**Robot for parcel depots: product brief**

**Who and why**
- A national postal operator is tendering for six-axis collaborative arms, each with a vacuum gripper and a rolling pedestal.
- They lift parcels off a belt, show them to a scanner and set them down, beside staff and without a fence.
- Volume: 4,000 a year.

**Work**
- Payload 12.5 kg including gripper and camera, leaving at least 8 kg for the parcel; reach 1,300 mm.
- Centre of mass 150 mm from the tool face. Parcels hang at full reach and are turned on their side only within 1,000 mm.
- Vacuum 0.6 bar; depots have no compressed air.
- Level tool speed 2 m/s at full reach when bolted down. Standing free it may be slower, but no stop may tip it.
- Base and last joint turn at least 300° either way.
- Repeats a taught point within ±0.1 mm.
- Feels contact at the tool; holds its load when power fails.

**Fit**
- Tool face to ISO 9409-1-50-4-M6.
- Arm also fits existing tables: four M8 and two 8 mm pins on a 170 mm circle.
- Belts are 800 mm high; the arm's mounting face lies within 100 mm of that.
- Rolls through 800 mm doors; parks in 1,100 mm length.
- Existing control cabinet: 48 V, 12 A continuous, 30 A for one second, six-pin M23 plug. Typical draw 350 W. Its emergency stop cuts the supply.

**Limits**
- Arm 40 kg, everything 120 kg.
- IP54; ISO 10218-1 and ISO/TS 15066.
- Depot technicians change a joint with hand tools.

**Cost and maker**
- Production cost €12,000 without cabinet; price carries most of the tender score.
- The maker builds precision machinery. Tooling budget: €700,000. Its benches have no hoists, so nothing lifted may exceed 25 kg.

## Design

**What a parcel at full reach asks of each joint**

The payload at 1.3 m puts 12.5 × 9.81 × 1.3 = 160 Nm on the shoulder. I estimate the arm's own weight at another 130 Nm, so the shoulder holds 290 Nm at rest. The elbow is loaded most with the forearm level and a parcel on its side: the load lies 864 mm away and makes 106 Nm, about 150 Nm with the forearm's and wrists' own weight. The first wrist is worst off with a parcel on its side: the load then lies 292 mm from its axis and makes 36 Nm, about 40 Nm with the wrists' own weight.

**Three joint sizes, one construction**

Motors could sit low in the pedestal and drive the arm through belts. At the elbow, 150 Nm on a 60 mm pulley radius is a 2.5 kN belt pull, led through a shoulder that must also turn. I put a complete drive in each joint instead.

One joint size would save tooling, but a large motor and gear weigh 4.26 kg against 0.87 kg for a wrist's. Three of them at the wrist add 10.2 kg at 1.18 m or more, so at least 118 Nm. The shoulder would then need over 400 Nm, more than its drive gives. So there are three sizes: large for base and shoulder, one elbow, three wrists. Brake parts, encoders, carrier and rear plate are common to all six, apart from the brake springs; this serves the cost aim.

Each joint has a bought frameless motor and a strain wave gear of ratio 101 with its own crossed roller bearing. At 80 % efficiency:

- Large: 4.5 Nm × 101 × 0.8 = 363 Nm peak, against 290.
- Elbow: 2.3 Nm gives 185 Nm, against 150.
- Wrist: 0.7 Nm gives 56 Nm, against about 40.

The gears' average ratings are 280, 140 and 51 Nm. Shoulder and elbow may therefore visit their worst poses under full load, but not work there all day. The controller is to cap the three sizes at 330, 180 and 54 Nm; the model still has the drives' full torques. Capped at 150 Nm, the elbow would have no torque to spare for speeding up in its worst pose; 180 Nm leaves 30 Nm for lifting. The drive's 185 rests on the 80 % efficiency, so that has to be tested, and so has the harder push on a person.

**Links from castings and tubes**

The upper arm is 612.7 mm, the forearm 571.55 mm and the last offset 119.85 mm: 1,304 mm with the tool pointing down.

The upper tube is 108 mm across with a 4 mm wall. Under 290 Nm along its whole 440 mm span it would bend 1 mrad. The forearm's 82 × 2.5 mm section there would bend 3.7 mrad, about 3.6 mm at the tool. Both tubes are 6063 extrusions welded to turned 6061 ends. Coupling teeth and threads are cut after welding, so weld distortion does not reach them.

Housings and corner are seven castings per arm, 28,000 a year, in A356. Milling them from solid would waste most of each block. In pressure die casting, a steel core could not leave the side branch: in the large housing its room is 142 mm wide behind a 104 mm throat. Gravity dies with sand cores solve this, at six dies. The outer walls round the boards are 3 to 4 mm; seats for gear, stator and rear bearing are bored in one chucking.

**Couplings a technician can open**

Large and elbow couplings have 15 face teeth in 16 places, so they close one way only. Two half rings with sloping flanks draw them together with two screws. At the large brake's upper slip torque, 585 Nm, the teeth carry 585 / 0.0585 = 10 kN together, 0.67 kN each. The half rings bear an estimated 350 MPa beside the screw seat, so they are tempered 42CrMo4 and not aluminium. At the wrists a spigot enters a collar, held by ten radial M4 screws. This takes 11.7 mm of radius, against 15.2 mm for teeth and clamp at the elbow.

**Wires that twist**

Slip rings would allow endless turning, but the brief asks for 300°. Six of them, carrying supply and bus, would cost more than loose wire. Two power leads and a twisted pair run through a tube of 8 mm bore in every joint. One turn over roughly 330 mm is about 1,090° per metre in the base, and over 205 mm in the last wrist 1,760°, so the wires are fine-stranded and lie loose between their grips. Gripper and camera keep their own lines, strapped outside.

**A brake released by 2 W**

A normal spring brake needs a magnet that overcomes its whole spring force. Here the springs always press. A six-lobed star sits between friction washers on the motor axle, and a small solenoid only holds a pin out of its path. When power fails, the pin drops and the star slips until the rotor stands. In a large joint, 412 N × 0.4 × 2 faces × 15.5 mm = 5.1 Nm, or about 516 Nm at the output. The price is lost motion: up to one lobe pitch, 60° at the motor, lets the tool sink 14 mm at full reach from the shoulder alone, 22 mm with elbow and first wrist. Whether that counts as holding, the buyer has still to say.

**Position and touch**

A motor encoder alone would miss the gear's wind-up. A second ring on the output tube reads 19 bits, 0.016 mm at 1.3 m. For contact, a three-spoke flexure with strain gauges sits behind the tool face.

**Dust and heat**

Each cap closes on a 3 mm foam gasket squeezed to 2 mm. A rubber ring with wiping lips covers each coupling. In large and elbow joints the power bridge rests on a gap pad against the casting: 2.5 mm / (3 W/mK × 760 mm²) = 1.1 K/W.

**A pedestal that passes the door**

The 800 mm door fixes the stance. The feet stand 292.5 mm to each side; with the wheels swung fully outward the width is 773 mm. With the parcel the whole weighs 117.3 kg and rights itself with 117.3 × 9.81 × 0.2925 = 337 Nm about the feet's centres, a little more about the pads' edges. That covers 290 Nm at rest but not a hard stop. Each corner plate therefore has a hole for an M12 floor anchor. Standing free, only 47 Nm is left, less than someone leaning on the arm can add. The pedestal needs fold-out outriggers, and the arm must not start without them unless bolted down. Their reach, hinges and locks are still to be worked out, and so is the switch that bars the start.

A welded frame in 45 × 90 × 3 mm steel tube, 5.1 m in all, would weigh about 31 kg, too much to lift without a hoist. Sawn slotted aluminium profiles with laser-cut joining plates go together piece by piece. The heaviest piece is the steel top block, about 21 kg.

**Bought parts**

Motors, gears, bearings, seals, solenoids, encoder rings, casters, changer, camera and electric vacuum gripper are bought. The gripper has its own pump. Cardboard leaks, so a parcel would fall some time after the pump stops. A bought 24 V backup battery therefore sits in the gripper's line, screwed across the pedestal's long beams behind the column; on a table it is screwed down beside the arm. At an estimated 40 W for the pump, its 80 Wh last two hours.

**Building and servicing**

The stator is shrunk into the warm housing. The rotor set, gear and output flange follow from the front; board, brake and encoders from the rear. The encoder rings slide 0.8 mm either way and are locked after setting their gap. The pedestal is bolted up first, then each joint is threaded onto the wires hanging from the one before. To change a joint, the technician opens the caps, unplugs the wires, takes off their plug housings, frees the couplings and draws the wires out. Everything beyond that joint comes off too.

**Check against the brief**

- Payload and reach: met, 1,304 mm, with lifting out of the elbow's worst pose to be tested; 9.3 kg is left for the parcel. Holding full load at full reach exceeds the shoulder gear's average rating by 10 Nm, and the elbow's worst pose exceeds its gear's by about as much, so the cycle must average less. For lifting out of that pose the elbow has 180 − 150 = 30 Nm, if the drive's efficiency holds.
- Speed bolted down: met, 120°/s gives 2.7 m/s. Anchor load, estimated under 1 kN, to be tested.
- No tipping when free: not met until the outriggers are fitted; now depends on controller limits of 0.5 m/s within 1,000 mm and 0.25 m/s beyond. By estimate a stop then lifts the far feet under 10 mm; to be tested.
- Turning: base and last joint make 360° either way. With the outside tool lines fitted, not met: one turn winds 0.6 m round the foot, and they are drawn without that spare. Both joints need guided loops, then a test. The controller must limit the elbow to 168°, where the arm meets itself; there are no hard stops.
- Repeatability, contact sensing, IP54: to be tested. Both safety standards: not met yet. Contact at 2 m/s fails by ISO/TS 15066's formula: the payload alone gives a chest 2 × √(9.5 kg × 25,000 N/m) = 975 N, against 280 N. A scanner that slows the arm near people must be added.
- Holding at power loss: met for the arm by brake torque, at worst 451, 226 and 59 Nm against 290, 150 and 40, if the buyer accepts the sink named above. How long the gripper keeps a parcel without its pump is to be tested. The backup battery runs the pump through a power cut or emergency stop until staff take the parcel off, two hours by estimate. That time is to be tested on cardboard, and so is whether the gripper goes on sucking when its commands stop.
- Vacuum: 0.6 bar from the bought gripper, to be tested on cardboard.
- Tool face and table pattern: met, four M6 on 50 mm; four 8.5 mm holes and two 8 mm pin seats on 170 mm.
- Mounting height: met, 810 mm.
- Door and parking: met without the outriggers, 773 mm and 998 mm with wheels at their worst and the arm folded; the folded outriggers must keep within 800 mm and 1,100 mm, still to be checked.
- Mass: met for the arm, 33.3 kg. The whole is 108.0 kg so far, with the pedestal estimated; the outriggers must stay within the 12 kg left, to be checked once the pedestal is weighed.
- Supply: 48 V and the M23 plug are met; 350 W typical is to be tested. Shoulder and elbow lifting at full speed would take 27 A, so the controller must plan moves within the cabinet's limits. At an emergency stop the brakes drop once the rail is under 41 V; this counts on a 1.5 ohm dump resistor in the cabinet, which the buyer must confirm.
- Joint change by hand tools: to be tested. Wire life in twist is also untested.
- Lifting limit: met, 21 kg.
- Cost and tooling budget: not costed; quotes are needed before release. Common joint parts, twisting wires and the profile frame serve them.

I have not yet put the outriggers, the scanner and the guided loops into the model that follows, and they hold up its release.

design.py (build123d, millimetres) builds the pieces and their assembly, and ends with product, the parts list, where each made piece names the folder of its shop programs. Its other words: bodies: what moves as one, the first standing still; joins: how the copies of a body hold; joints: a tree, each at 0 in the pose drawn; couples: gears, screws, belts and cables; cables: drawn only; order: each copy with the way it comes from, and how far; show: about six seconds of the product at work; yearly: how many are made in a year; spec: the ratings, loads, sizes and flows of such a product; drives: what moves each axis; tools: tool points with their payload; harnesses: wires and cables with their ends, holds and runs, cut to length. Part 1 of 4:

FILE: design.py
"""Six-axis collaborative arm, 1300 mm reach and 12.5 kg payload, with a vacuum gripper, on a profile pedestal."""

from collections import defaultdict
from functools import cache
from math import acos, atan2, cos, degrees, hypot, radians, sin, sqrt, tan

from build123d import *


# ---------------------------------------------------------------- links and pose
SHOULDER_HEIGHT = 180.7
UPPER_ARM = 612.7
FOREARM = 571.55
UPPER_OFFSET = 176  # sideways of axis 1
FOREARM_OFFSET = 39
WRIST_OFFSET = 174.15
WRIST_LENGTH = 119.85
TOOL_LENGTH = 116.55

HEADING = 230  # of the arm's plane, from +x
UPPER_RISE = 112  # above level
FOREARM_RISE = 2
WRIST_RISE = 0
TOOL_TURN = 5

# ---------------------------------------------------------------- fits and threads
PRESS = 0.01  # on the radius
SLIP = 0.02  # on the radius, off the shaft
LOCATE = 0.01  # the same, on dowels and on what centres an encoder
LEAD = 0.5  # lead-in chamfer
PITCH = {2: 0.4, 2.5: 0.45, 3: 0.5, 4: 0.7, 5: 0.8, 6: 1, 8: 1.25, 12: 1.75}
CLEAR = {2.5: 2.9, 3: 3.4, 4: 4.5, 5: 5.5, 6: 6.6, 8: 9, 12: 13.5}
DRILL_POINT = 0.3  # height of a 118 degree point, in diameters


class Round(float):
    """A corner of a turned profile that is rounded; a plain number is a chamfer."""


# ---------------------------------------------------------------- joint modules
POST_R, POST_ANGLES, LOWER_POST, UPPER_POST, POST_STUD = 36, (60, 180, 300), 16, 10, 6


# A module's origin is the middle of its housing's output face; +z runs to the cap and +x into the side branch.
class Large:
    name = housing = "Large"
    r, wall, band = 75.5, 4, 14
    branch_z = 81.4
    branch_x = UPPER_OFFSET - branch_z - band
    rim, slant, top = 136, 18, 172
    cap_wall, cap_edge, cap_post_r, cap_post, cap_angles = 2.5, 12, 63, 55, (45, 135, 225, 315)
    mouth_r, neck_r, tip_r, neck, teeth = 55, 59, 62, 3.2, 16  # clamped coupling
    throat_r, throat, end_wall = 52, 4.5, 7  # behind the neck: 60 MPa at its root under the rated load
    clamp_screw, clamp_screw_r = (5, 18), 67.7  # class 10.9 at 6.5 Nm, which pulls with 7 kN
    gear_size, gear_r, pilot, spline_r, flex_r = 32, 71, 0.02, 55, 40.5  # gear and bearing plate are H7/h7 in one bore
    web, gear_z, roller_z, brim_z, plate_z, ledge = -2, 4, 18, 42, 46, 51
    bolt, gear_bolt_r, gear_bolt, flange_bolt_r, flange_bolt = 5, 66, 45, 50, 30
    axle_r, cam_screw, cam_screw_r, bearing_z = 20, (4, 10), 15, 47
    stator_r, rotor_r, stator_z, stack, end_turn = 57.5, 37, 64, 25, 7
    board_z, lead_r, grip_r, shrink = 107, 50, 1.75, 0.045
    motor_torque, amps, rated = 4.5, 25, 280  # Nm and A at peak; Nm that the gear bears on average
    disc, discs = (36.6, 0.5, 1.3), 4  # nested brake springs: diameter, thickness, free height; 103 N each as fitted
    fuse = None  # A, toward the next joint, where the wire beyond is thinner than the inlet's


class Elbow:
    name = housing = "Elbow"
    r, wall, band = 60, 3.5, 12
    branch_z, branch_x = 63, 66
    rim, slant, top = 106, 19, 138
    cap_wall, cap_edge, cap_post_r, cap_post, cap_angles = 2.2, 10, 49, 40, POST_ANGLES
    mouth_r, neck_r, tip_r, neck, teeth = 42.5, 45.5, 48, 2.7, 16
    throat_r, throat, end_wall = 39.5, 4.5, 7
    clamp_screw, clamp_screw_r = (4, 16), 52.7  # class 10.9 at 3.2 Nm, which pulls with 4.3 kN
    gear_size, gear_r, pilot, spline_r, flex_r = 25, 55, 0.02, 42.5, 31.5
    web, gear_z, roller_z, brim_z, plate_z, ledge = -2, 3, 13, 33, 36, 40
    bolt, gear_bolt_r, gear_bolt, flange_bolt_r, flange_bolt = 4, 51, 35, 38.5, 20
    axle_r, cam_screw, cam_screw_r, bearing_z = 15, (3, 8), 11.5, 36
    stator_r, rotor_r, stator_z, stack, end_turn = 42.5, 26, 50, 23, 6
    board_z, lead_r, grip_r, shrink = 89, 37, 1.1, 0.04
    motor_torque, amps, rated = 2.3, 19, 140
    disc, discs, fuse = Large.disc, 2, 6.3


class Wrist:
    name = "Wrist"
    r, wall, band = 45, 3, 10
    rim, slant, top = 92, 21, 118
    cap_wall, cap_edge, cap_post_r, cap_post, cap_angles = 2, 8, POST_R, 7, POST_ANGLES
    mouth_r, teeth = 35, 0
    throat_r, throat, end_wall = mouth_r, 3.5, 3.5
    gear_size, gear_r, pilot, spline_r, flex_r = 17, 40, 0.015, 30, 21.5
    web, gear_z, roller_z, brim_z, plate_z, ledge = -2, 1.5, 8, 24, 26.5, 31
    bolt, gear_bolt_r, gear_bolt, flange_bolt_r, flange_bolt = 3, 37, 30, 27, 14
    axle_r, cam_screw, cam_screw_r, bearing_z = 12.5, (2.5, 8), 10, 23
    stator_r, rotor_r, stator_z, stack, end_turn = 30, 18, 39, 18, 5
    board_z, lead_r, grip_r, shrink = 72, 29, 0.95, 0.035
    motor_torque, amps, rated = 0.7, 6, 51
    disc, discs, fuse = (34.6, 0.4, 1.1), 1, 3.5  # 54 N as fitted


class Wrist1(Wrist):
    housing, branch_z, branch_x = "Wrist 1", 61, 54


class Wrist2(Wrist):
    housing, branch_z = "Wrist 2", 58
    branch_x = WRIST_OFFSET - FOREARM_OFFSET - Wrist1.branch_z - Wrist.band


class Wrist3(Wrist):
    housing, branch_z = "Wrist 3", 50
    branch_x = WRIST_LENGTH - Wrist2.branch_z - Wrist.band


BRANCH_STEP = 0.4  # the branch is so much slimmer than the barrel
BRIGHT_EDGE = 0.5  # the turned chamfer beside each band
REAR_WALL, BOSS_HEIGHT, BOSS_D, RIB = 4.5, 3.5, 7, 8
LEAD_HOLE, LEAD_ANGLE = 10, 208  # the motor leads' way through the rear wall
HEAT_LAND, HEAT_LAND_AT, HEAT_GAP, GAP_PAD = (20, 38), 18.5, 2.5, 3  # under the bridge, so far inside the motor's plug: 1.1 K/W from board to casting
GEAR_BOLTS, FLANGE_BOLTS, CAM_SCREWS = 12, 16, 4
RATIO, EFFICIENCY = 101, 0.8  # 200 and 202 teeth, with the ring as output
GEAR_PILOT, CAM_WEB, CAM_SEAT = 2, 8, 10.5  # behind the gear's front
BEARING_WIDTH, BEARING_SECTION, SEAL_WIDTH, SEAL_SECTION, WAVE_WASHER = 7, 6, 4, 3.5, 0.7
SNAP_RING, SNAP_RING_SECTION, SNAP_GROOVE = 1.5, 2.3, 0.6  # they fix the front bearing against the cam's thrust
GEAR_SEAL, GEAR_GROOVE, GEAR_GROOVE_DEPTH = 1, 1.4, 0.75  # O-rings in the gear's two faces
TAIL_R, AXLE_BORE_R, TAIL_FLAT, ROTOR_PRESS = 10, 6.5, 9.1, 0.025
TUBE_R, TUBE_WALL, TUBE_FIT, TUBE_STOP = 5, 1, 0.003, 1  # the cable tube is ground to h5, and stops on a lip in the flange
TUBE_BEARING, TUBE_BEARING_DEPTH, TUBE_SEAL = (2.5, 4), 10, (2, 3)  # section and width, in the axle's tail and nose
BOARD, ENCODER_BOARD, CARRIER, REAR_PLATE = 1.6, 2, 3, 1.5
CARRIER_R, CARRIER_BORE_R, EAR_R = 26, 15.8, 5.5
REAR_PLATE_R, GROMMET_R, FLEX_SLOT, FLEX_SLOT_RADII = 24, 6, 1.6, (10.5, 14.5, 18.5)
CLIP_R, CLIP_MOUTH = 4.5, 6  # the seat of the wires' clip in the drive board's edge
FOOT_CLAMP, TOOL_CLAMP, CLAMP_BAND = (3.8, 4, 9), (2.2, 3, 7), 1  # loop clamps: bore, screw, and from one to the other
ENCODER_R, ENCODER_SCREW_R, ENCODER_SCREW_ANGLES = 24, 20.5, POST_ANGLES
# A code ring has a track of 32 pole pairs and a nonius track of 31 on a steel hub, and is read absolutely to 19 bits.
# Its poles are 1.28 wide, so that under 0.1 % of its field reaches the other ring's sensor.
# It has no stop, and slides 0.8 either way: once the sensors are in place it is pushed against its own, drawn back by the gap with a setting fork, and locked.
CODE_RING_R, CODE_RING, CODE_SCREW_Z, CODE_SLIDE = 15, 4.5, 2.9, 0.8
CODE_DISC_R, CODE_DISC = 7.5, 0.8  # the nonius track is the inner one, and reaches in to this radius
AXLE_SHORT = CODE_DISC + CODE_SLIDE  # from the motor ring's coded face to the axle's end
SENSOR_R, SENSOR, SENSOR_GAP, SET_SCREW, SET_SCREW_ANGLE = 11.24, 0.9, 0.4, (2, 4), 195
MOTOR_RING_Z = LOWER_POST + CARRIER - SENSOR - SENSOR_GAP  # the coded faces, above the drive board
OUTPUT_RING_Z = LOWER_POST + CARRIER + ENCODER_BOARD + SENSOR + SENSOR_GAP
TABS_AT, BUS_AT, TAB_PITCH, SIGNAL_PLUG_R = 14, 26, 7, 35
BRAKE_PLUG_ANGLE, MOTOR_PLUG_ANGLE, ENCODER_PLUG_ANGLE, ENCODER_SOCKET_ANGLE = 85, 256, 272, 282
ENCODER_NETS = ["+5V", "GND", "CLOCK_MOTOR", "ANGLE_MOTOR", "GND", "CLOCK_OUT", "ANGLE_OUT"]
BRAKE_Z, CIRCLIP, SPACER, FRICTION, STAR, BRAKE_PLAY = 1.6, 1.2, 1, 0.8, 2, 0.1
BRAKE_STACK = 2 * (SPACER + FRICTION) + STAR
DISC_CONE, BRAKE_SHIM = 0.4, 0.3  # the shim is chosen from 0.1 to 0.5 until the star slips at its torque
WASHER_R, STAR_ROOT_R, STAR_TIP_R, STAR_LOBE, STAR_LOBES = 20, 20, 27.5, 9, 6
SOLENOID_R, SOLENOID_ANGLE, SOLENOID_D, SOLENOID_LENGTH, SOLENOID_NOSE, PIN_STROKE = 26, 120, 12, 15, 5, 3
NOSE_R, NOSE_FLAT, NOSE_SCREW = 4, 3.5, (3, 8)  # a set screw on the flat of the solenoid's nose turns its leads toward their socket
BRAKE_BLOCK, BLOCK_NOSE_R, BLOCK_FOOT_R, BLOCK_PIN_R, BLOCK_SCREWS, BLOCK_PAD, PAD_THREAD = (18, 25, 14), 20.5, 28.5, 33.5, 14, 8, 7.2
BLOCK_STEP = BOARD + BRAKE_Z + CIRCLIP + SPACER + FRICTION + STAR + 0.6  # the block's nose clears the star
PIN, PIN_LENGTH, RING_PIN = 4, 10, 3  # dowels of the brake block and the force sensor
CAP_DRAFT, CAP_CROWN, CAP_BEAD, CAP_POCKET = 6, 2.5, 4, 7.5
CAP_LIP, CAP_PLAY, LIP_SHARE = 1.2, 0.35, 0.75  # the bead reaches down over the housing's rim, with this share of the cap's wall
CAP_PANEL, PANEL_DRAFT = (18, 18), 3  # the raised field on a wrist cap's long side: width, and height over the rim
GASKET, GASKET_GAP, GASKET_WIDTH = 3, 2, 3.2  # closed-cell foam, squeezed by a third

FLANK, TOOTH_WIDTH, TOOTH_HEIGHT, NECK_ROOT = 30, 7, 1.4, 1.2
TOOTH_RELIEF = 0.2  # the flats stay apart, so that the teeth alone seat, centre and drive a coupling
CLAMP_GAP, CLAMP_SEAT = 1.5, 7  # from the split
FLAT_RING, SLIDE_RING, RING_PROUD = 2, 0.5, 0.2
RING_STRETCH, RING_LIP, SCARF, SCARF_ANGLE = 0.3, 0.45, 1.5, 45
UNDER_RINGS = FLAT_RING + SLIDE_RING - RING_PROUD
SPIGOT_R, SPIGOT_BORE_R, SPIGOT, COLLAR, COLLAR_SEAT_R = 38.5, 31, 9.5, 9.7, 40.2
RADIAL_Z, SINK_M4 = 5.1, 9.4  # radial screws, from the output face
BUTTON_ANGLES, SUNK_ANGLES = [22.5 + 45 * k for k in range(8)], (90, 270)

# ---------------------------------------------------------------- foot, tubes and corner
FOOT_R, FOOT_SEAT, FOOT_BOLT_R, FOOT_HOLE, FOOT_POCKET_R = 95, 20, 85, 8.5, 8
FOOT_HEIGHT = SHOULDER_HEIGHT - Large.branch_z - Large.band
FOOT_BORE_R, FOOT_ROOF, DOWEL, DOWEL_LENGTH, DOWEL_DEPTH, DOWEL_SEAT, DOWEL_SLOT, FOOT_WASHER = 68, 73, 8, 32, 9, 8.03, 10, 1.6
SOCKET_Z, SOCKET_SEAT_R, SOCKET_SPOT, EARTH_AT, FOOT_CLAMP_AT = 24, 86, 38, (0, 61), (-61, 0)
UPPER_TUBE_R, UPPER_TUBE_WALL, FOREARM_TUBE_R, FOREARM_TUBE_WALL = 54, 4, 41, 2.5
TUBE_SPIGOT, TUBE_PLAY = 12, 0.15
CORNER_BEND, CORNER_OUT = 61, 66
CORNER_IN = UPPER_OFFSET - FOREARM_OFFSET - Elbow.branch_z - Elbow.band
# a tube's end: its coupling, the tube's radius and wall, the plain edge, the end of the flare, its length
SHOULDER_END = (Large, UPPER_TUBE_R, UPPER_TUBE_WALL, 6, 22, 32)
UPPER_ELBOW_END = (Elbow, UPPER_TUBE_R, UPPER_TUBE_WALL, 6, 16, 24)
FORE_ELBOW_END = (Elbow, FOREARM_TUBE_R, FOREARM_TUBE_WALL, 6, 24, 32)
WRIST_END = (Wrist, FOREARM_TUBE_R, FOREARM_TUBE_WALL, 4, 12, 18)
UPPER_SPAN = UPPER_ARM - Large.branch_x - Large.band - Elbow.branch_x - Elbow.band
FOREARM_SPAN = FOREARM - CORNER_OUT - Elbow.band - Wrist1.branch_x - Wrist.band
UPPER_TUBE = UPPER_SPAN - SHOULDER_END[-1] - UPPER_ELBOW_END[-1]
FOREARM_TUBE = FOREARM_SPAN - FORE_ELBOW_END[-1] - WRIST_END[-1]

# ---------------------------------------------------------------- tool flange, in the third wrist's frame
TOOL_FACE = Wrist3.branch_z - TOOL_LENGTH
ISO_BOSS_R, ISO_BOSS, ISO_RECESS_R, ISO_RECESS, ISO_BOLT_R, ISO_PIN = 31.5, 6.5, 15.75, 6, 25, 6  # ISO 9409-1-50-4-M6
TOOL_FRONT = TOOL_FACE + ISO_BOSS
TOOL_BORE_R, TOOL_SKIRT, TOOL_SOCKET_Z, TOOL_LEDGE = 41, 6, -24, 10
TOOL_SOCKET_SPOT, TOOL_SOCKET_SINK, ISO_THREAD, ISO_SINK = 12, 0.6, 8, 7.6
HUB_PILOT_R, HUB_THREAD, HUB_PIN_R = 5, 7.5, 10.5
FLEXURE_Z, FLEXURE, FLEXURE_HUB_R, FLEXURE_RING_R, SPOKE, WINDOW_CORNER = -47, 8, 14, 27, 6, 2.2
HUB_SCREW_R, RING_SCREW_R, TOOL_POST_R, TOOL_POST, TOOL_BOARD_R, SPOKE_R = 9.5, 37.8, 30.5, 8, 34.3, 20.5
GAUGE_RADII, FLANK_GAUGE_R, FOIL = (15.2, 25.8), 16.8, 0.3  # the gauges lie at the spokes' roots, where these bend most
GAUGE_HOLE, GAUGE_PLUG_ANGLE, TOOL_INLET_ANGLE, TOOL_PLUG_ANGLE = 7.5, 35, 88, 200
TOOL_NETS = ["AI2", "AI3", "TI1", "TI0", "+24V", "TO1", "TO0", "GND"]  # the M8 socket's pins

# ---------------------------------------------------------------- gripper and camera
BRACKET, BRACKET_R, BRACKET_WIDTH, BRACKET_REACH, BRACKET_LEG, BRACKET_BEND, BRACKET_RADIUS = 3, 35.5, 50, 92, 24, 55, 3
CAMERA, CAMERA_SCREWS, CAMERA_SCREW_AT = (46, 92, 38), 30, 14
CHANGER_R, CHANGER, CHANGER_FLOOR = 35.5, 13.6, 7
STUD_R, STUD, DRIVE_PIN, LATCH, LATCH_Z, LATCH_TAIL, LATCH_STROKE = 8, 12, 6, (22, 50, 3.5), 6.5, 11.5, 2.5
GRIPPER, GRIPPER_LID, GRIPPER_CORNER, GRIPPER_TAPER = (184, 264, 50), 10, 20, 7
CUP_PITCH, CUP_FITTING, CUP_NECK = (48, 70), 10, 4.6
STRAP_WIDTH, STRAP, TOOL_CABLE = 25, 1.5, 7
UPPER_STRAPS, FOREARM_STRAPS = (172, 505), (150, 470)  # from the shoulder's and the elbow's axis

# ---------------------------------------------------------------- pedestal
# It stands free on its levelling casters and rights itself with 350 Nm, of which the loaded arm takes up to 290 at rest. So the controller's safety limits hold the
# loaded tool to 0.5 m/s within 1000 of the first axis, and to 0.25 m/s beyond: a brake stop then lifts the far feet by under 10 mm.
# A brake stop from 0.75 m/s at full reach, or from full speed at 1000, would topple it. For faster work the user bolts it to the floor through the four corner plates;
# each anchor then takes under 1 kN.
# Someone leaning on the arm can still tip it when free. The fold-out outriggers against this are not drawn yet; without them the arm must not start unless bolted down.
GRID, SLOT, SLOT_LIP, SLOT_WIDE, SLOT_DEPTH = 45, 8.4, 4, 17, 13
CROSS_BEAM, LONG_BEAM, UPRIGHT = 15 * GRID, 17 * GRID, 560
FRONT_Y = -7 * GRID
REAR_Y = FRONT_Y + LONG_BEAM + GRID
COLUMN = (5 * GRID, 6 * GRID)
CASTER, CASTER_PLATE, PLATE, TRAY, TOP_BLOCK, RISER = 85, 15, 6, 2, 45, 15
BEAM_Z = CASTER + CASTER_PLATE
TOP_Z = BEAM_Z + 2 * GRID + UPRIGHT + TOP_BLOCK
MOUNT_Z = TOP_Z + RISER
PROFILE_CORE, BLOCK_THREAD, FOOT_THREAD, SINK_M8, SLOT_NUT = 6.8, 15, 18, 22, 8
CASTER_TRAIL, CASTER_WHEEL_R, CASTER_TOP, CASTER_SCREWS, HANDLE = 69, 25, 6, 72, 132
BATTERY, BATTERY_FLANGE, BATTERY_Y = (140, 110, 60), (210, 40), 300  # keeps the gripper's pump running without the mains


# ================================================================ sketches and features that several pieces share
def slope(angle):
    return tan(radians(angle))


def polar(r, angle, z=0):
    return (r * cos(radians(angle)), r * sin(radians(angle)), z)


def circle_of(r, count, start=0, z=0):
    return [polar(r, start + 360 * k / count, z) for k in range(count)]


def corners(profile):
    """A closed (r, z) profile with its corners broken: (point, None) ends a line, (point, centre) an arc."""
    path = []
    for before, here, after in zip(profile[-1:] + profile[:-1], profile, profile[1:] + profile[:1]):
        p = Vector(*here[:2])
        if len(here) == 2:
            path.append((p, None))
            continue
        u, v = (Vector(*before[:2]) - p).normalized(), (Vector(*after[:2]) - p).normalized()
        half = radians(u.get_angle(v)) / 2
        arc = isinstance(here[2], Round)
        back = here[2] / tan(half) if arc else here[2]
        path += [(p + u * back, None), (p + v * back, p + (u + v).normalized() * (here[2] / sin(half)) if arc else None)]
    return path


AXIAL = Plane((0, 0, 0), x_dir=(-1, 0, 0), z_dir=(0, 1, 0))


def outline(profile, plane=AXIAL):
    """The sketch of a profile; by default in a plane through the z axis, to be revolved."""
    path, edges = corners(profile), []
    for (a, _), (b, centre) in zip(path[-1:] + path[:-1], path):
        if centre is None:
            edges.append(Edge.make_line(a, b))
        else:
            edges.append(Edge.make_three_point_arc(a, centre + ((a + b) / 2 - centre).normalized() * (a - centre).length, b))
    return plane * Face(Wire(edges))


def ring(inner, outer, z0, z1):
    return [(inner, z0), (outer, z0), (outer, z1), (inner, z1)]


def drill_depth(d, depth):
    """How deep the core hole of a blind thread goes, at its full diameter."""
    return depth + 2 * PITCH[d]


@cache
def blind_thread(d, depth):
    """The room of a blind tapped hole, from z = 0 down."""
    core, deep = (d - PITCH[d]) / 2, drill_depth(d, depth)
    with BuildPart() as hole:
        revolve(outline([(0, 0), (d / 2, 0), (d / 2, -depth), (core, -depth), (core, -deep), (0, -deep - 2 * core * DRILL_POINT)]))
    return hole.part


def drilled(d, depth):
    with BuildPart() as hole:
        revolve(outline([(0, 0), (d / 2, 0), (d / 2, -depth), (0, -depth - d * DRILL_POINT)]))
    return hole.part


def dowel_hole(d, depth):
    """A blind reamed hole with its drilled end."""
    core = round(d - 0.2, 1) / 2
    return make_turned([(0, 0), (d / 2, 0), (d / 2, -depth), (core, -depth), (core, -depth - 1), (0, -depth - 1 - 2 * core * DRILL_POINT)])


def radial(r, angle, z):
    """A place on a cylinder, with its z axis pointing outward."""
    return Location(Plane(polar(r, angle, z), x_dir=(0, 0, 1), z_dir=polar(1, angle)))


def flipped(z=0, x=0, y=0):
    return Location((x, y, z), (180, 0, 0))


def branch(j):
    """The side coupling's frame: on the shoulder, z pointing out of the branch."""
    return Location(Plane((j.branch_x, 0, j.branch_z), x_dir=(0, 0, 1), z_dir=(1, 0, 0)))


def rim_plane(j):
    return Plane((0, 0, j.rim), x_dir=(cos(radians(j.slant)), 0, sin(radians(j.slant))), z_dir=(-sin(radians(j.slant)), 0, cos(radians(j.slant))))


def pocket_face(j):
    """How far a pocketed flange stands out of its shoulder; the toothed one takes the rest of the band."""
    return j.band / 2 + 1


def socket_side(j):
    """The receiving half of a coupling, from its shoulder at z = 0 round to its mouth: a pocketed flange or a collar."""
    if j.teeth:
        face = pocket_face(j) - TOOTH_RELIEF
        return [(j.neck_r, 0, Round(NECK_ROOT)), (j.neck_r, j.neck), (j.tip_r, j.neck + (j.tip_r - j.neck_r) * slope(FLANK)), (j.tip_r, face, 0.3), (j.mouth_r, face, LEAD),
                (j.mouth_r, face - 2), (j.throat_r, face - 2, LEAD)]
    floor = j.band - SPIGOT
    return [(j.r - UNDER_RINGS, 0), (j.r - UNDER_RINGS, COLLAR), (SPIGOT_R, COLLAR, LEAD), (SPIGOT_R, floor), (j.mouth_r, floor)]


def socket_profile(j):
    """The receiving half, with the end wall that it stands on."""
    return [(j.throat_r, -j.throat), (j.r - 1, -j.throat), (j.r - 1, 0), *socket_side(j)]


def throat_room(j):
    """The cored funnel behind the bored throat."""
    return [(0, -j.end_wall - 0.5), (j.throat_r + 3.5, -j.end_wall - 0.5), (j.throat_r + 0.5, -j.throat), (0, -j.throat)]


def plug_side(j):
    """The entering half, from its mouth round toward its shoulder at z = 0: a toothed flange or a spigot."""
    if j.teeth:
        face = pocket_face(j) - j.band - TOOTH_HEIGHT
        return [(j.mouth_r, face), (j.tip_r, face), (j.tip_r, -j.neck - (j.tip_r - j.neck_r) * slope(FLANK)), (j.neck_r, -j.neck)]
    return [(SPIGOT_BORE_R, -SPIGOT, LEAD), (SPIGOT_R - SLIP, -SPIGOT, 0.8)]


def raised(profile, z):
    return [(p[0], p[1] + z, *p[2:]) for p in profile]


def tooth_angles(j):
    """One tooth and its pocket are left out, so that a coupling seats one way only."""
    return [360 * k / j.teeth for k in range(1, j.teeth)]


@cache
def coupling_pockets(j):
    """The vee pockets of a receiving flange."""
    face = pocket_face(j)
    half = TOOTH_WIDTH / 2 + 1 / slope(FLANK)
    vee = [(-half, face + 1), (0, face - TOOTH_WIDTH / 2 * slope(FLANK)), (half, face + 1)]
    with BuildPart() as pockets:
        for angle in tooth_angles(j):
            extrude(outline(vee, Plane.YZ.offset(j.mouth_r - 2)).rotate(Axis.Z, angle), j.tip_r - j.mouth_r + 3, dir=polar(1, angle))
    return pockets.part


@cache
def tooth_gaps(j):
    """What is milled away between the face teeth of an entering flange."""
    face = pocket_face(j) - j.band
    vee = [(-TOOTH_WIDTH / 2, face), (0, face - TOOTH_WIDTH / 2 * slope(FLANK)), (TOOTH_WIDTH / 2, face)]
    with BuildPart() as gaps:
        revolve(outline(ring(j.mouth_r - 0.5, j.tip_r + 0.5, face - TOOTH_HEIGHT - 0.2, face)))
        for angle in tooth_angles(j):
            extrude(outline(vee, Plane.YZ.offset(j.mouth_r - 2)).rotate(Axis.Z, angle), j.tip_r - j.mouth_r + 3, dir=polar(1, angle), mode=Mode.SUBTRACT)
    return gaps.part


@cache
def collar_holes():
    """Eight counterbored and two countersunk holes round a wrist collar."""
    z, outside = Wrist.band - RADIAL_Z, Wrist.r - UNDER_RINGS
    with BuildPart() as bored:
        revolve(outline([(0, 3), (4, 3), (4, 0), (CLEAR[4] / 2, 0), (CLEAR[4] / 2, -3), (0, -3)]))
    with BuildPart() as sunk:
        revolve(outline([(0, 0.2), (SINK_M4 / 2, 0.2), (SINK_M4 / 2, 0), (CLEAR[4] / 2, (CLEAR[4] - SINK_M4) / 2), (CLEAR[4] / 2, -5.5), (0, -5.5)]))
    with BuildPart() as holes:
        with Locations(*[radial(COLLAR_SEAT_R, a, z) for a in BUTTON_ANGLES]):
            add(bored.part)
        with Locations(*[radial(outside, a, z) for a in SUNK_ANGLES]):
            add(sunk.part)
    return holes.part


@cache
def spigot_threads():
    with BuildPart() as holes:
        with Locations(*[radial((SPIGOT_R + SPIGOT_BORE_R) / 2, a, -RADIAL_Z) for a in (*BUTTON_ANGLES, *SUNK_ANGLES)]):
            Cylinder(2, SPIGOT_R - SPIGOT_BORE_R + 1)
    return holes.part


# ================================================================ housings, caps and bands
def blend(j, side, room):
    """Sections of the blend between barrel and branch: tight in the crotch, broad on the flanks, fading out at the sides."""
    barrel, arm, sections = j.r - 0.12, j.r - BRANCH_STEP - 0.12, []
    for angle in range(-81, 82, 9):
        y, z = arm * sin(radians(angle)), arm * cos(radians(angle))
        x = sqrt(barrel**2 - y**2)
        size = (room + 0.6 * (arm - z)) * (1 - (abs(angle) / 83) ** 6)
        sag = size * (1 - sqrt(0.5))
        a, b, c, d = [Vector(x + u, y, j.branch_z + side * (z + v)) for u, v in ((0, size), (sag, sag), (size, 0), (-2, -2))]
        sections.append(Face(Wire([Edge.make_three_point_arc(a, b, c), Edge.make_line(c, d), Edge.make_line(d, a)])))
    return sections


@cache
def housing_skin(j, rim_stock=0):
    long_side = j.rim + j.r * slope(j.slant)
    with BuildPart() as skin:
        revolve(outline(ring(0, j.r, 0, long_side + 5)))
        with BuildSketch(Plane(branch(j))):
            Circle(j.r - BRANCH_STEP)
        extrude(amount=-j.branch_x)
        loft(blend(j, -1, min(j.branch_z - j.r, 6)))
        loft(blend(j, 1, min(long_side - j.branch_z - j.r, 6)))
        split(bisect_by=rim_plane(j).offset(rim_stock), keep=Keep.BOTTOM)
    return skin.part


def wall_z(j):
    """The back of the wall behind the motor."""
    return j.board_z - BOSS_HEIGHT


def rear_bearing_z(j):
    return wall_z(j) - 2 - BEARING_WIDTH


def board_posts(j, z=0):
    return [polar(r, a, z) for r, angles in {POST_R: POST_ANGLES, j.cap_post_r: j.cap_angles}.items() for a in angles]


def gear_bolts(j, z=0):
    return circle_of(j.gear_bolt_r, GEAR_BOLTS, j.cap_angles[0] + 180 / GEAR_BOLTS, z)


def block_pin(z=0):
    return polar(BLOCK_PIN_R, SOLENOID_ANGLE, z)


def block_screws(z=0):
    return [(x, y, z) for x, y in swung([(BLOCK_PIN_R, s * BLOCK_SCREWS / 2) for s in (-1, 1)], SOLENOID_ANGLE)]


def brake_pad(j, height):
    """The boss behind the motor that the brake block stands on."""
    with BuildPart() as pad:
        with BuildSketch(Plane(block_pin(wall_z(j)))):
            SlotCenterToCenter(BLOCK_SCREWS, BLOCK_PAD, rotation=SOLENOID_ANGLE + 90)
        extrude(amount=height)
    return pad.part


def heat_land_at(j, z=0):
    return Rot(0, 0, MOTOR_PLUG_ANGLE) * Pos(plug_r(j) - HEAT_LAND_AT, 0, z)


def make_heat_slab(height):
    """The plan of the land behind the motor that takes the bridge's heat, and of the gap pad on it."""
    with BuildPart() as slab:
        with BuildSketch():
            RectangleRounded(*HEAT_LAND, 2)
        extrude(amount=height)
    return slab.part


def shelf_z(j):
    """The gear's screws are in thread up to their tips: two diameters and more."""
    return j.roller_z + j.gear_bolt


def edge_break(r):
    return [(r - BRIGHT_EDGE - 1, 1), (r + 1, 1), (r + 1, -BRIGHT_EDGE - 1)]


@cache
def housing_room(j):
    """The cored room for boards and wires, round the motor's sleeve and its ribs."""
    shelf = shelf_z(j)
    with BuildPart() as room:
        revolve(outline(ring(0, j.r - j.wall, j.ledge, j.top)))
        bore, sleeve = j.r - j.wall - BRANCH_STEP, j.stator_r + j.wall
        revolve(branch(j) * outline([(0, -j.branch_x), (bore, -j.branch_x), (bore, -j.end_wall, Round(1.5)), (0, -j.end_wall)]), branch(j).z_axis)
        revolve(branch(j) * outline(throat_room(j)), branch(j).z_axis)
        revolve(outline([(0, 0), (j.r - 0.5, 0), (j.r - 0.5, shelf), (sleeve, shelf, Round(1.5)), (sleeve, wall_z(j), Round(1.5)), (0, wall_z(j))]), mode=Mode.SUBTRACT)
        with BuildSketch(Plane.XY.offset(j.ledge)):
            with PolarLocations((j.stator_r + j.r - 1) / 2, len(j.cap_angles), j.cap_angles[0]):
                Rectangle(j.r - 1 - j.stator_r, RIB)
        extrude(amount=wall_z(j) - j.ledge, mode=Mode.SUBTRACT)
        if sleeve < BLOCK_PIN_R + BLOCK_PAD / 2:  # a bridge from sleeve to wall carries the brake's pad
            with BuildSketch(Plane.XY.offset(wall_z(j))), PolarLocations(BLOCK_PIN_R + 2.5, 1, SOLENOID_ANGLE):
                Rectangle(BLOCK_PAD + 4, BRAKE_BLOCK[1])
            extrude(amount=-REAR_WALL - 2, mode=Mode.SUBTRACT)
    return room.part


def housing_bore(j):
    """Seats of gear, stator and rear bearing, bored in one chucking."""
    seat, hub, floor, back = TAIL_R + BEARING_SECTION, rear_bearing_z(j), wall_z(j) - REAR_WALL, j.stator_z + j.stack
    lip = hub + BEARING_WIDTH + WAVE_WASHER
    return [(j.gear_r, 0, LEAD), (j.gear_r, j.ledge), (j.stator_r, j.ledge, 1), (j.stator_r, back), (j.stator_r - 1, back), (j.stator_r - 1, floor, Round(1.5)),
            (seat + 3, floor, Round(1.5)), (seat + 3, hub), (seat, hub, LEAD), (seat, lip), (seat - 1.8, lip), (seat - 1.8, wall_z(j))]


@cache
def make_housing(j):
    with BuildPart() as housing:
        add(housing_skin(j))
        add(housing_room(j), mode=Mode.SUBTRACT)
        revolve(branch(j) * outline(ring(0, j.throat_r + 0.3, -j.throat - 0.2, 1)), branch(j).z_axis, mode=Mode.SUBTRACT)
        revolve(branch(j) * outline(socket_profile(j)), branch(j).z_axis)
        revolve(outline([(0, -1), (j.r, -1), (j.r, 0), *housing_bore(j), (0, wall_z(j))]), mode=Mode.SUBTRACT)
        for end, r in ((flipped(), j.r), (branch(j), j.r - BRANCH_STEP)):
            revolve(end * outline(edge_break(r)), end.z_axis, mode=Mode.SUBTRACT)
        if j.teeth:
            add(heat_land_at(j, wall_z(j)) * make_heat_slab(BOSS_HEIGHT - HEAT_GAP))
        with Locations(*board_posts(j, wall_z(j))):
            Cylinder(BOSS_D / 2, BOSS_HEIGHT, align=(Align.CENTER, Align.CENTER, Align.MIN))
        with Locations(*board_posts(j, j.board_z)):
            add(blind_thread(3, POST_STUD), mode=Mode.SUBTRACT)
        add(brake_pad(j, BOSS_HEIGHT))
        with Locations(*block_screws(j.board_z)):
            add(blind_thread(4, PAD_THREAD), mode=Mode.SUBTRACT)
        with Locations(block_pin(j.board_z)):
            add(drilled(PIN + 2 * LOCATE, PIN_LENGTH / 2 + 1), mode=Mode.SUBTRACT)
        with Locations(*gear_bolts(j, j.ledge)):
            Cylinder(j.bolt / 2, shelf_z(j) - j.ledge, align=(Align.CENTER, Align.CENTER, Align.MIN), mode=Mode.SUBTRACT)
        with Locations(polar(j.lead_r, LEAD_ANGLE, wall_z(j))):
            add(drilled(LEAD_HOLE, REAR_WALL + 1), mode=Mode.SUBTRACT)
        with Locations(branch(j)):
            add(coupling_pockets(j) if j.teeth else collar_holes(), mode=Mode.SUBTRACT)
    return housing.part


def deck_z(j):
    """The top of the drive board."""
    return j.board_z + BOARD


def rear_plate_z(j):
    return deck_z(j) + LOWER_POST + CARRIER + UPPER_POST


def cap_seat(j):
    """Where the cap bears on its posts: those of a wrist stand on the rear plate, the others on the board."""
    return j.cap_post + (deck_z(j) if j.cap_post_r > POST_R else rear_plate_z(j) + REAR_PLATE)


@cache
def cap_form(j, inset):
    """The cap's crown with its screw pockets, or with an inset the room under it."""
    low, edge = j.rim - j.r * slope(j.slant) - 6, j.top - CAP_CROWN - inset
    skirt = [j.r + 0.2 - inset - (z - j.rim) * slope(CAP_DRAFT) for z in (low, edge)]
    lean = j.r * slope(j.slant) * slope(CAP_DRAFT)
    profile = [(0, low), (skirt[0], low), (skirt[1], edge, Round(j.cap_edge - inset)), (j.r / 2, j.top - inset, Round(4 * j.r)), (0, j.top - inset)]
    with BuildPart() as form:
        revolve(Pos(lean, 0) * outline(profile), Axis((lean, 0, 0), (0, 0, 1)))
        with BuildSketch(Plane.XY.offset(cap_seat(j) + j.cap_wall - inset)):
            with PolarLocations(j.cap_post_r + 10, len(j.cap_angles), j.cap_angles[0]):
                SlotCenterToCenter(20, CAP_POCKET + 1.6 * inset)
        extrude(amount=12, taper=-3, mode=Mode.SUBTRACT)
    return form.part


@cache
def rim_drum(j, proud, height):
    """A drum with one degree of draft round the housing's rim, up to a height above it."""
    lean, r, taper = j.r * slope(j.slant) * slope(1), j.r + proud, j.r * slope(1)
    with BuildPart() as drum:
        revolve(Pos(lean, 0) * outline([(0, j.rim - j.r), (r + taper, j.rim - j.r), (r - taper, j.rim + j.r), (0, j.rim + j.r)]), Axis((lean, 0, 0), (0, 0, 1)))
        split(bisect_by=rim_plane(j).offset(height), keep=Keep.BOTTOM)
    return drum.part


def cap_panel(j):
    """It leans less than the skirt, and so grows out of it from the bead upward."""
    wide, high = CAP_PANEL
    low, lean = j.rim - j.r * slope(j.slant), j.r * slope(j.slant) * slope(CAP_DRAFT)
    r = j.r + 0.2 + lean
    with BuildPart() as panel:
        revolve(Pos(lean, 0) * outline([(0, low), (r, low), (r - high * slope(PANEL_DRAFT), low + high), (0, low + high)]), Axis((lean, 0, 0), (0, 0, 1)))
        with Locations((-j.r, 0, low + high / 2 + 1)):
            Box(wide, wide, high, mode=Mode.INTERSECT)
    return panel.part


@cache
def cap_skin(j):
    with BuildPart() as skin:
        add(rim_drum(j, CAP_PLAY + LIP_SHARE * j.cap_wall, CAP_BEAD))
        fillet(skin.faces().sort_by(Axis.Z)[-1].edges(), 0.7)
        add(cap_form(j, 0))
        if j is Wrist:
            add(cap_panel(j))
        split(bisect_by=rim_plane(j).offset(-CAP_LIP), keep=Keep.TOP)
    return skin.part


@cache
def make_cap(j):
    with BuildPart() as cap:
        add(cap_skin(j))
        add(cap_form(j, j.cap_wall), mode=Mode.SUBTRACT)
        add(rim_drum(j, CAP_PLAY, GASKET_GAP), mode=Mode.SUBTRACT)
        with PolarLocations(j.cap_post_r, len(j.cap_angles), j.cap_angles[0]):
            Hole(CLEAR[3] / 2)
    return cap.part


def make_gasket(j):
    stretch = 1 / cos(radians(j.slant))
    with BuildPart() as gasket:
        with BuildSketch():
            Ellipse(j.r * stretch, j.r)
            Ellipse((j.r - GASKET_WIDTH) * stretch, j.r - GASKET_WIDTH, mode=Mode.SUBTRACT)
        extrude(amount=GASKET)
    return gasket.part


def flat_ring_profile(j):
    """Drawn free: it is stretched over the slide ring, and a lip on each edge wipes the shoulder beside it."""
    half, outer = j.band / 2 - 0.2, j.r + RING_PROUD
    edge = [(outer, half, Round(0.5)), (outer - 0.7, half), (outer - 0.9, half + RING_LIP), (outer - 1.5, half + RING_LIP), (outer - 1.7, half), (outer - FLAT_RING - RING_STRETCH, half)]
    return [(p[0], -p[1], *p[2:]) for p in edge[::-1]] + edge


def make_flat_ring(j):
    with BuildPart() as band:
        revolve(outline(flat_ring_profile(j)))
    return band.part


def slide_ring_profile(j):
    return ring(j.r - UNDER_RINGS, j.r - UNDER_RINGS + SLIDE_RING, 0.2 - j.band / 2, j.band / 2 - 0.2)


def make_slide_ring(j):
    """A scarf cut lets it open round the shut coupling."""
    with BuildPart() as band:
        revolve(outline(slide_ring_profile(j)))
        with Locations(radial(j.r - UNDER_RINGS, 0, 0) * Rot(0, 0, SCARF_ANGLE)):
            Box(2 * j.band, SCARF, j.band, mode=Mode.SUBTRACT)
    return band.part


# ================================================================ foot, tubes, corner and clamps
def foot_profile():
    return [(FOOT_BORE_R, 0, LEAD), (FOOT_R, 0, LEAD), (FOOT_R, FOOT_SEAT, Round(20)), (Large.r, FOOT_HEIGHT - 8, Round(30)), (Large.r, FOOT_HEIGHT, 0.3),
            *raised(socket_side(Large), FOOT_HEIGHT), (Large.throat_r, FOOT_ROOF, LEAD), (FOOT_BORE_R, FOOT_ROOF, Round(1))]


def foot_pocket():
    """A bolt pocket in plan: a right-angled notch, rounded about its bolt."""
    apex = FOOT_BOLT_R - FOOT_POCKET_R * sqrt(2)
    return [(apex + 30, 30), (apex, 0, Round(FOOT_POCKET_R)), (apex + 30, -30)]


def make_foot():
    with BuildPart() as foot:
        revolve(outline(foot_profile()))
        for angle in (45, 135, 225, 315):
            extrude(outline(foot_pocket(), Plane.XY.offset(FOOT_SEAT)).rotate(Axis.Z, angle), FOOT_HEIGHT, dir=(0, 0, 1), mode=Mode.SUBTRACT)
        with PolarLocations(FOOT_BOLT_R, 4, 45):
            Hole(FOOT_HOLE / 2)
        with Locations((0, 0, FOOT_HEIGHT)):
            add(coupling_pockets(Large), mode=Mode.SUBTRACT)
        with Locations(flipped(0, FOOT_BOLT_R)):
            add(drilled(DOWEL_SEAT, DOWEL_DEPTH + 1), mode=Mode.SUBTRACT)
        with BuildSketch(), Locations((-FOOT_BOLT_R, 0)):
            SlotOverall(DOWEL_SLOT, DOWEL_SEAT)
        extrude(amount=DOWEL_DEPTH, mode=Mode.SUBTRACT)
        with BuildSketch(Plane(radial(SOCKET_SEAT_R, 90, SOCKET_Z))):
            Circle(SOCKET_SPOT / 2)
        extrude(amount=20, mode=Mode.SUBTRACT)
        with Locations(radial(SOCKET_SEAT_R, 90, SOCKET_Z)):
            Hole(10, 25)  # M20 x 1.5
        with Locations(flipped(FOOT_ROOF, *EARTH_AT), flipped(FOOT_ROOF, *FOOT_CLAMP_AT)):
            add(blind_thread(4, 8), mode=Mode.SUBTRACT)
    return foot.part


def tube_end_profile(j, tube_r, wall, edge, flare, length):
    plug, bore = plug_side(j), tube_r - wall - 2.5
    root = (j.neck_r, 0, Round(NECK_ROOT)) if j.teeth else (plug[-1][0], 0)
    return [*plug, root, (j.r, 0, 0.3), (j.r, edge, Round(5)), (tube_r, flare, Round(10)), (tube_r, length), (tube_r - wall - TUBE_PLAY, length),
            (tube_r - wall - TUBE_PLAY, length + TUBE_SPIGOT, LEAD), (bore, length + TUBE_SPIGOT), (bore, 8), (plug[0][0], 1)]


def make_tube_end(end):
    """Teeth and threads are cut after welding, both ends in one fixture; the seams are dressed flush."""
    j = end[0]
    with BuildPart() as piece:
        revolve(outline(tube_end_profile(*end)))
        add(tooth_gaps(j) if j.teeth else spigot_threads(), mode=Mode.SUBTRACT)
    return piece.part


def make_tube(r, wall, length):
    with BuildPart() as tube:
        with BuildSketch():
            Circle(r)
            Circle(r - wall, mode=Mode.SUBTRACT)
        extrude(amount=length)
    return tube.part


# The corner's origin is where its two axes cross; one coupling faces +z (the elbow), the other +x (the forearm).
CORNER_ENDS = (Location((0, 0, CORNER_IN)), Location(Plane((CORNER_OUT, 0, 0), x_dir=(0, 0, 1), z_dir=(1, 0, 0))))


@cache
def corner_form(inset):
    r, short = Elbow.r - BRANCH_STEP - inset, Elbow.end_wall * bool(inset)
    with BuildPart() as form:
        with BuildLine(Plane.XZ):
            FilletPolyline((0, CORNER_IN + 10), (0, 0), (CORNER_OUT + 10, 0), radius=CORNER_BEND)
        with BuildSketch(Plane.XY.offset(CORNER_IN + 10)):
            Circle(r)
        sweep()
        for end in CORNER_ENDS:
            split(bisect_by=Plane(end).offset(-short), keep=Keep.BOTTOM)
        if inset:
            fillet(form.faces().filter_by(GeomType.PLANE).edges(), 1.5)
    return form.part


def make_corner():
    j = Elbow
    with BuildPart() as corner:
        add(corner_form(0))
        add(corner_form(j.wall), mode=Mode.SUBTRACT)
        for end in CORNER_ENDS:
            revolve(end * outline(throat_room(j)), end.z_axis, mode=Mode.SUBTRACT)
            revolve(end * outline(ring(0, j.throat_r + 0.3, -j.throat - 0.2, 1)), end.z_axis, mode=Mode.SUBTRACT)
            revolve(end * outline(socket_profile(j)), end.z_axis)
            revolve(end * outline(edge_break(j.r - BRANCH_STEP)), end.z_axis, mode=Mode.SUBTRACT)
            with Locations(end):
                add(coupling_pockets(j), mode=Mode.SUBTRACT)
    return corner.part


def clamp_profile(j):
    half, inner, root = j.band / 2 - 0.6, j.neck_r + 0.4, j.tip_r + 0.4
    mouth, floor = [j.band / 2 - j.neck - (r - j.neck_r) * slope(FLANK) for r in (inner, root)]
    return [(inner, -half), (j.r - UNDER_RINGS, -half, 0.3), (j.r - UNDER_RINGS, half, 0.3), (inner, half), (inner, mouth), (root, floor), (root, -floor), (inner, -mouth)]


def clamp_thread(j):
    d, length = j.clamp_screw
    return length - CLAMP_SEAT - CLAMP_GAP + 2 * PITCH[d]


def clamp_pocket(j):
    return 1.5 * j.clamp_screw[0] + 1.5


def clamp_notch(j):
    """Takes the thin edge off where the counterbore runs out of the ring."""
    x = j.clamp_screw_r + clamp_pocket(j) / 4
    return [(x, CLAMP_SEAT + 20), (x, CLAMP_SEAT, Round(1.6)), (x + 8, CLAMP_SEAT)]

def make_clamp_half(j):
    """Two of these, one turned half round, make a clamp: each has one counterbored and one tapped end. Beside the screw's seat it bears 350 MPa, half the tempered steel's yield."""
    d = j.clamp_screw[0]
    with BuildPart() as half:
        revolve(outline(clamp_profile(j)))
        split(bisect_by=Plane.ZX.offset(CLAMP_GAP), keep=Keep.TOP)
        with Locations(Location((j.clamp_screw_r, CLAMP_SEAT, 0), (-90, 0, 0))):
            Cylinder(clamp_pocket(j) / 2, j.r, align=(Align.CENTER, Align.CENTER, Align.MIN), mode=Mode.SUBTRACT)
            Hole(CLEAR[d] / 2, CLAMP_SEAT)
        extrude(outline(clamp_notch(j), Plane.XY), j.band, both=True, mode=Mode.SUBTRACT)
        with Locations(Location((-j.clamp_screw_r, CLAMP_GAP, 0), (90, 0, 0))):
            add(blind_thread(d, clamp_thread(j)), mode=Mode.SUBTRACT)
    return half.part


# ================================================================ the drive inside each joint
def flange_profile(j):
    plug, pilot, seat, mouth = plug_side(j), j.flex_r + 0.2 - SLIP, TUBE_R - 2 * PRESS, TUBE_R - TUBE_WALL
    return [*plug, (plug[-1][0], j.gear_z, LEAD), (pilot, j.gear_z), (pilot, j.gear_z + GEAR_PILOT, 0.3), (TUBE_R + 3, j.gear_z + GEAR_PILOT), (TUBE_R + 3, j.gear_z + 4, LEAD),
            (seat, j.gear_z + 4, 0.3), (seat, j.web + TUBE_STOP), (mouth, j.web + TUBE_STOP), (mouth, j.web, Round(0.6)), (plug[0][0], j.web)]


def make_output_flange(j):
    with BuildPart() as flange:
        revolve(outline(flange_profile(j)))
        with Locations(*circle_of(j.flange_bolt_r, FLANGE_BOLTS, 0, j.gear_z)):
            Hole(CLEAR[j.bolt] / 2, j.gear_z - j.web)
        add(tooth_gaps(j) if j.teeth else spigot_threads(), mode=Mode.SUBTRACT)
    return flange.part


def seal_z(j):
    return j.bearing_z - 2.5 - SEAL_WIDTH


def plate_back(j):
    return j.bearing_z + BEARING_WIDTH + 2 * SNAP_RING


def groove(r, floor, z0, z1):
    return [(r, z0), (floor, z0), (floor, z1), (r, z1)]


def bearing_plate_profile(j):
    """It holds the motor's fixed bearing between a shoulder and a snap ring."""
    seat, back, nose, behind = j.axle_r + BEARING_SECTION, plate_back(j), seal_z(j) - 0.5, j.bearing_z + BEARING_WIDTH
    return [(j.axle_r + SEAL_SECTION, nose, LEAD), (seat + 1.5, nose, LEAD), (seat + 1.5, j.plate_z), (j.gear_r - j.pilot, j.plate_z, 0.3), (j.gear_r - j.pilot, j.ledge, LEAD),
            (seat + 3, j.ledge), (seat + 3, back, LEAD), (seat, back, LEAD), *groove(seat, seat + SNAP_GROOVE, behind + SNAP_RING, behind), (seat, j.bearing_z),
            (seat - 1.8, j.bearing_z), (seat - 1.8, j.bearing_z - 1), (j.axle_r + 2.6, j.bearing_z - 1), (j.axle_r + 2.6, j.bearing_z - 2.5), (j.axle_r + SEAL_SECTION, j.bearing_z - 2.5)]


def make_bearing_plate(j):
    with BuildPart() as plate:
        revolve(outline(bearing_plate_profile(j)))
        with Locations(*gear_bolts(j)):
            Hole(CLEAR[j.bolt] / 2)
    return plate.part


def spring_height(j):
    return j.discs * j.disc[1] + DISC_CONE


def circlip_z(j):
    return deck_z(j) + BRAKE_Z, deck_z(j) + BRAKE_Z + CIRCLIP + BRAKE_STACK + spring_height(j) + BRAKE_SHIM


def axle_end(j):
    return deck_z(j) + MOTOR_RING_Z - AXLE_SHORT


def cam_thread(j):
    d, length = j.cam_screw
    return length - (CAM_SEAT - CAM_WEB) + 2 * PITCH[d]


def axle_profile(j):
    nose, end, fit, tail = j.gear_z + CAM_SEAT, axle_end(j), j.axle_r + PRESS / 2, TAIL_R + PRESS / 2
    collar, seat, free = j.bearing_z + BEARING_WIDTH, rear_bearing_z(j), TAIL_R - SLIP
    first, second = circlip_z(j)
    grooves = [p for z in (first, second - 0.1) for p in groove(free, TAIL_R - 0.5, z, z + CIRCLIP + 0.1)]
    race, race_z, gland, gland_z = TUBE_R + TUBE_BEARING[0] - PRESS / 2, end - TUBE_BEARING_DEPTH, TUBE_R + TUBE_SEAL[0], nose + TUBE_SEAL[1] + LEAD
    return [(gland, nose, 0.3), (fit, nose, 0.3), *groove(fit, j.axle_r - SNAP_GROOVE, j.bearing_z - SNAP_RING, j.bearing_z),
            (fit, collar), (j.axle_r + 1.7, collar), (j.axle_r + 1.7, j.stator_z), (j.axle_r + ROTOR_PRESS, j.stator_z),
            (j.axle_r + ROTOR_PRESS, j.stator_z + j.stack + 1, LEAD), (TAIL_R + 1.7, j.stator_z + j.stack + 1), (TAIL_R + 1.7, seat), (tail, seat), (tail, seat + BEARING_WIDTH + 1),
            (free, seat + BEARING_WIDTH + 2), *grooves, (free, end, LEAD), (race, end, 0.3), (race, race_z), (AXLE_BORE_R, race_z, 0.3), (AXLE_BORE_R, gland_z), (gland, gland_z)]


def flat_length(j):
    return axle_end(j) - circlip_z(j)[0] - CIRCLIP / 2


def make_axle(j):
    with BuildPart() as axle:
        revolve(outline(axle_profile(j)))
        with Locations(*[flipped(j.gear_z + CAM_SEAT, x, y) for x, y, _ in circle_of(j.cam_screw_r, CAM_SCREWS)]):
            add(blind_thread(j.cam_screw[0], cam_thread(j)), mode=Mode.SUBTRACT)
        with BuildSketch(Plane.XY.offset(axle_end(j))), PolarLocations(TAIL_FLAT + 1, 2):  # two flats drive the brake's spacers
            Rectangle(2, 2 * TAIL_R)
        extrude(amount=-flat_length(j), mode=Mode.SUBTRACT)
    return axle.part


def cable_tube_profile(j):
    """Pressed into the flange, it runs in the axle's inner seal and bearing and carries the output's code ring; its mouths are rounded for the wires."""
    bore, journal, low, high = TUBE_R - TUBE_WALL, TUBE_R - TUBE_FIT, j.web + TUBE_STOP, deck_z(j) + OUTPUT_RING_Z + CODE_RING
    return [(bore, low, Round(0.4)), (journal, low, 0.4), (journal, high, 0.4), (bore, high, Round(0.4))]


def make_turned(profile):
    with BuildPart() as piece:
        revolve(outline(profile))
    return piece.part


def make_cable_tube(j):
    return make_turned(cable_tube_profile(j))


def make_code_ring(bore):
    """The coded face lies on z = 0, with the hub and its set screw behind. On a hub with a wide bore, the coded disc reaches in over the shaft's end."""
    inside = [(bore, CODE_DISC), (CODE_DISC_R, CODE_DISC), (CODE_DISC_R, 0)] if bore > CODE_DISC_R else [(bore, 0)]
    with BuildPart() as code:
        revolve(outline([(CODE_RING_R, 0), (CODE_RING_R, CODE_RING, 0.3), (bore, CODE_RING, 0.3), *inside]))
        with BuildSketch(Plane(radial(0, 0, CODE_SCREW_Z))):
            Circle(SET_SCREW[0] / 2)
        extrude(amount=CODE_RING_R + 1, mode=Mode.SUBTRACT)
    return code.part


def make_snap_ring(bore):
    with BuildPart() as snap:
        revolve(outline(ring(bore, bore + SNAP_RING_SECTION, 0, SNAP_RING)), revolution_arc=330)
    return snap.part


def gear_seals(j):
    """The radii of the O-rings that shut the grease in, inside the screws of the flange and of the brim."""
    return j.flex_r + 2, j.spline_r + 3


def make_stator(j):
    """Eighteen wound teeth; the end turns stand out at both ends of the stack."""
    bore = j.rotor_r + 0.5
    with BuildPart() as stator:
        revolve(outline(ring(bore, j.stator_r + j.shrink, j.stator_z, j.stator_z + j.stack)))
        with BuildSketch(Plane.XY.offset(j.stator_z - j.end_turn)):
            with PolarLocations(0, 18, LEAD_ANGLE):
                Polygon(*[polar(r, a)[:2] for r, a in ((bore + 2, -8), (j.stator_r - 2, -8.5), (j.stator_r - 2, 8.5), (bore + 2, 8))], align=None)
        extrude(amount=j.stack + 2 * j.end_turn)
    return stator.part


def make_rotor(j):
    """Sixteen magnets on a steel yoke."""
    with BuildPart() as rotor:
        revolve(outline([(j.axle_r, j.stator_z, LEAD), *ring(j.axle_r, j.rotor_r, j.stator_z, j.stator_z + j.stack)[1:]]))
        with BuildSketch(Plane.XY.offset(j.stator_z)):
            with PolarLocations(j.rotor_r, 16):
                Rectangle(4, 1.2)
        extrude(amount=j.stack, mode=Mode.SUBTRACT)
    return rotor.part


def bearing_track(r, section, width):
    """The inner ring's shoulders and groove."""
    return [(r + 0.32 * section, 0.3 * width), (r + 0.22 * section, width / 2), (r + 0.32 * section, 0.7 * width)]


def make_inner_ring(r, section=BEARING_SECTION, width=BEARING_WIDTH):
    track = bearing_track(r, section, width)
    return make_turned([(r, 0, section / 20), (track[0][0], 0), *track, (track[0][0], width), (r, width, section / 20)])


def make_outer_ring(r, section=BEARING_SECTION, width=BEARING_WIDTH):
    """With its balls and shields."""
    track, face, shield = bearing_track(r + 0.03, section, width)[::-1], r + 0.68 * section, section / 10
    return make_turned([(face, 0), (r + section, 0, section / 20), (r + section, width, section / 20), (face, width), (track[0][0], width - shield), *track, (track[0][0], shield)])


def make_lip_seal(r, section, width):
    """The lip is drawn free, as far into its shaft as it is stretched."""
    lip, skin = r - 0.13 * section, min(1, 0.3 * section)
    return make_turned([(r + section, 0), (r + section, width, 0.4 * skin), (r + 0.8 * skin, width), (lip, 0.8), (lip, 0.3), (r + 0.9 * skin, 0.3), (r + 1.6 * skin, width - skin),
                        (r + section - skin, width - skin), (r + section - skin, 0)])


def output_seal_section(j):
    return j.bolt + 0.5


def raceway(j, play):
    z, vee, r = j.brim_z - j.bolt - 0.5, j.bolt - 1.5, j.spline_r + play
    return [(r, z - vee), (r - vee, z), (r, z + vee)]


def flange_thread(j):
    return j.web + j.flange_bolt - j.roller_z + 1.5


def make_roller_inner(j):
    with BuildPart() as race:
        revolve(outline([(j.flex_r + 1, j.roller_z), (j.spline_r, j.roller_z), *raceway(j, 0), (j.spline_r, j.brim_z - 0.5), (j.flex_r + 1, j.brim_z - 0.5)]))
        with Locations(*circle_of(j.flange_bolt_r, FLANGE_BOLTS, 0, j.roller_z)):
            Hole(j.bolt / 2, flange_thread(j))
    return race.part


def make_roller_outer(j):
    """The crossed roller bearing's outer ring, with its rollers."""
    seat = j.spline_r + output_seal_section(j)
    with BuildPart() as race:
        revolve(outline([(seat, j.roller_z), (j.gear_r - j.pilot, j.roller_z, 0.3), (j.gear_r - j.pilot, j.brim_z), (j.spline_r + 0.04, j.brim_z), *raceway(j, 0.04)[::-1],
                         (j.spline_r + 0.04, j.roller_z + SEAL_WIDTH), (seat, j.roller_z + SEAL_WIDTH)]))
        with Locations(*gear_bolts(j)):
            Hole(CLEAR[j.bolt] / 2)
    return race.part


def seal_groove(r, z):
    return outline(ring(r - GEAR_GROOVE / 2, r + GEAR_GROOVE / 2, z, z + GEAR_GROOVE_DEPTH))


def make_gear_seal(r):
    return make_o_ring(2 * r - GEAR_SEAL, GEAR_SEAL)


def make_flexspline(j):
    bore, mouth = j.flex_r - 0.8, j.gear_z + GEAR_PILOT + 0.5
    with BuildPart() as spline:
        revolve(outline([(bore, mouth), (j.flex_r, mouth), (j.flex_r, j.roller_z + 1), (bore + 0.5, j.roller_z + 2), (bore + 0.5, j.plate_z - 1.5), (j.spline_r, j.plate_z - 1.5),
                         (j.spline_r + 1, j.brim_z), (j.gear_r - j.pilot, j.brim_z), (j.gear_r - j.pilot, j.plate_z, LEAD), (j.spline_r + 1, j.plate_z), (j.spline_r, j.plate_z - 1), (bore, j.plate_z - 1)]))
        revolve(seal_groove(gear_seals(j)[1], j.plate_z - GEAR_GROOVE_DEPTH), mode=Mode.SUBTRACT)
        with Locations(*gear_bolts(j)):
            Hole(CLEAR[j.bolt] / 2)
    return spline.part


def make_circular_spline(j):
    with BuildPart() as spline:
        revolve(outline([(j.flex_r + 0.2, j.gear_z, 0.4), *ring(j.flex_r + 0.2, j.spline_r, j.gear_z, j.roller_z)[1:]]))
        revolve(seal_groove(gear_seals(j)[0], j.gear_z), mode=Mode.SUBTRACT)
        with PolarLocations(j.flange_bolt_r, FLANGE_BOLTS):
            Hole(CLEAR[j.bolt] / 2)
    return spline.part


def make_wave_generator(j):
    """The oval cam with its flexible ball bearing; an Oldham coupling to its hub lets it centre itself. Drawn as one"""
    with BuildPart() as cam:
        with BuildSketch(Plane.XY.offset(j.gear_z + GEAR_PILOT + 1)):
            Ellipse(j.flex_r - 0.9, j.flex_r - 1.4)
        extrude(amount=CAM_SEAT - 1)
        well = j.cam_screw_r + j.cam_screw[0]
        revolve(outline(raised([(0, 0), (well, 0), (well, CAM_WEB), (AXLE_BORE_R, CAM_WEB), (AXLE_BORE_R, CAM_SEAT), (j.axle_r + SLIP, CAM_SEAT), (j.axle_r + SLIP, 20), (0, 20)], j.gear_z)), mode=Mode.SUBTRACT)
        with PolarLocations(j.cam_screw_r, CAM_SCREWS):
            Hole(CLEAR[j.cam_screw[0]] / 2)
    return cam.part
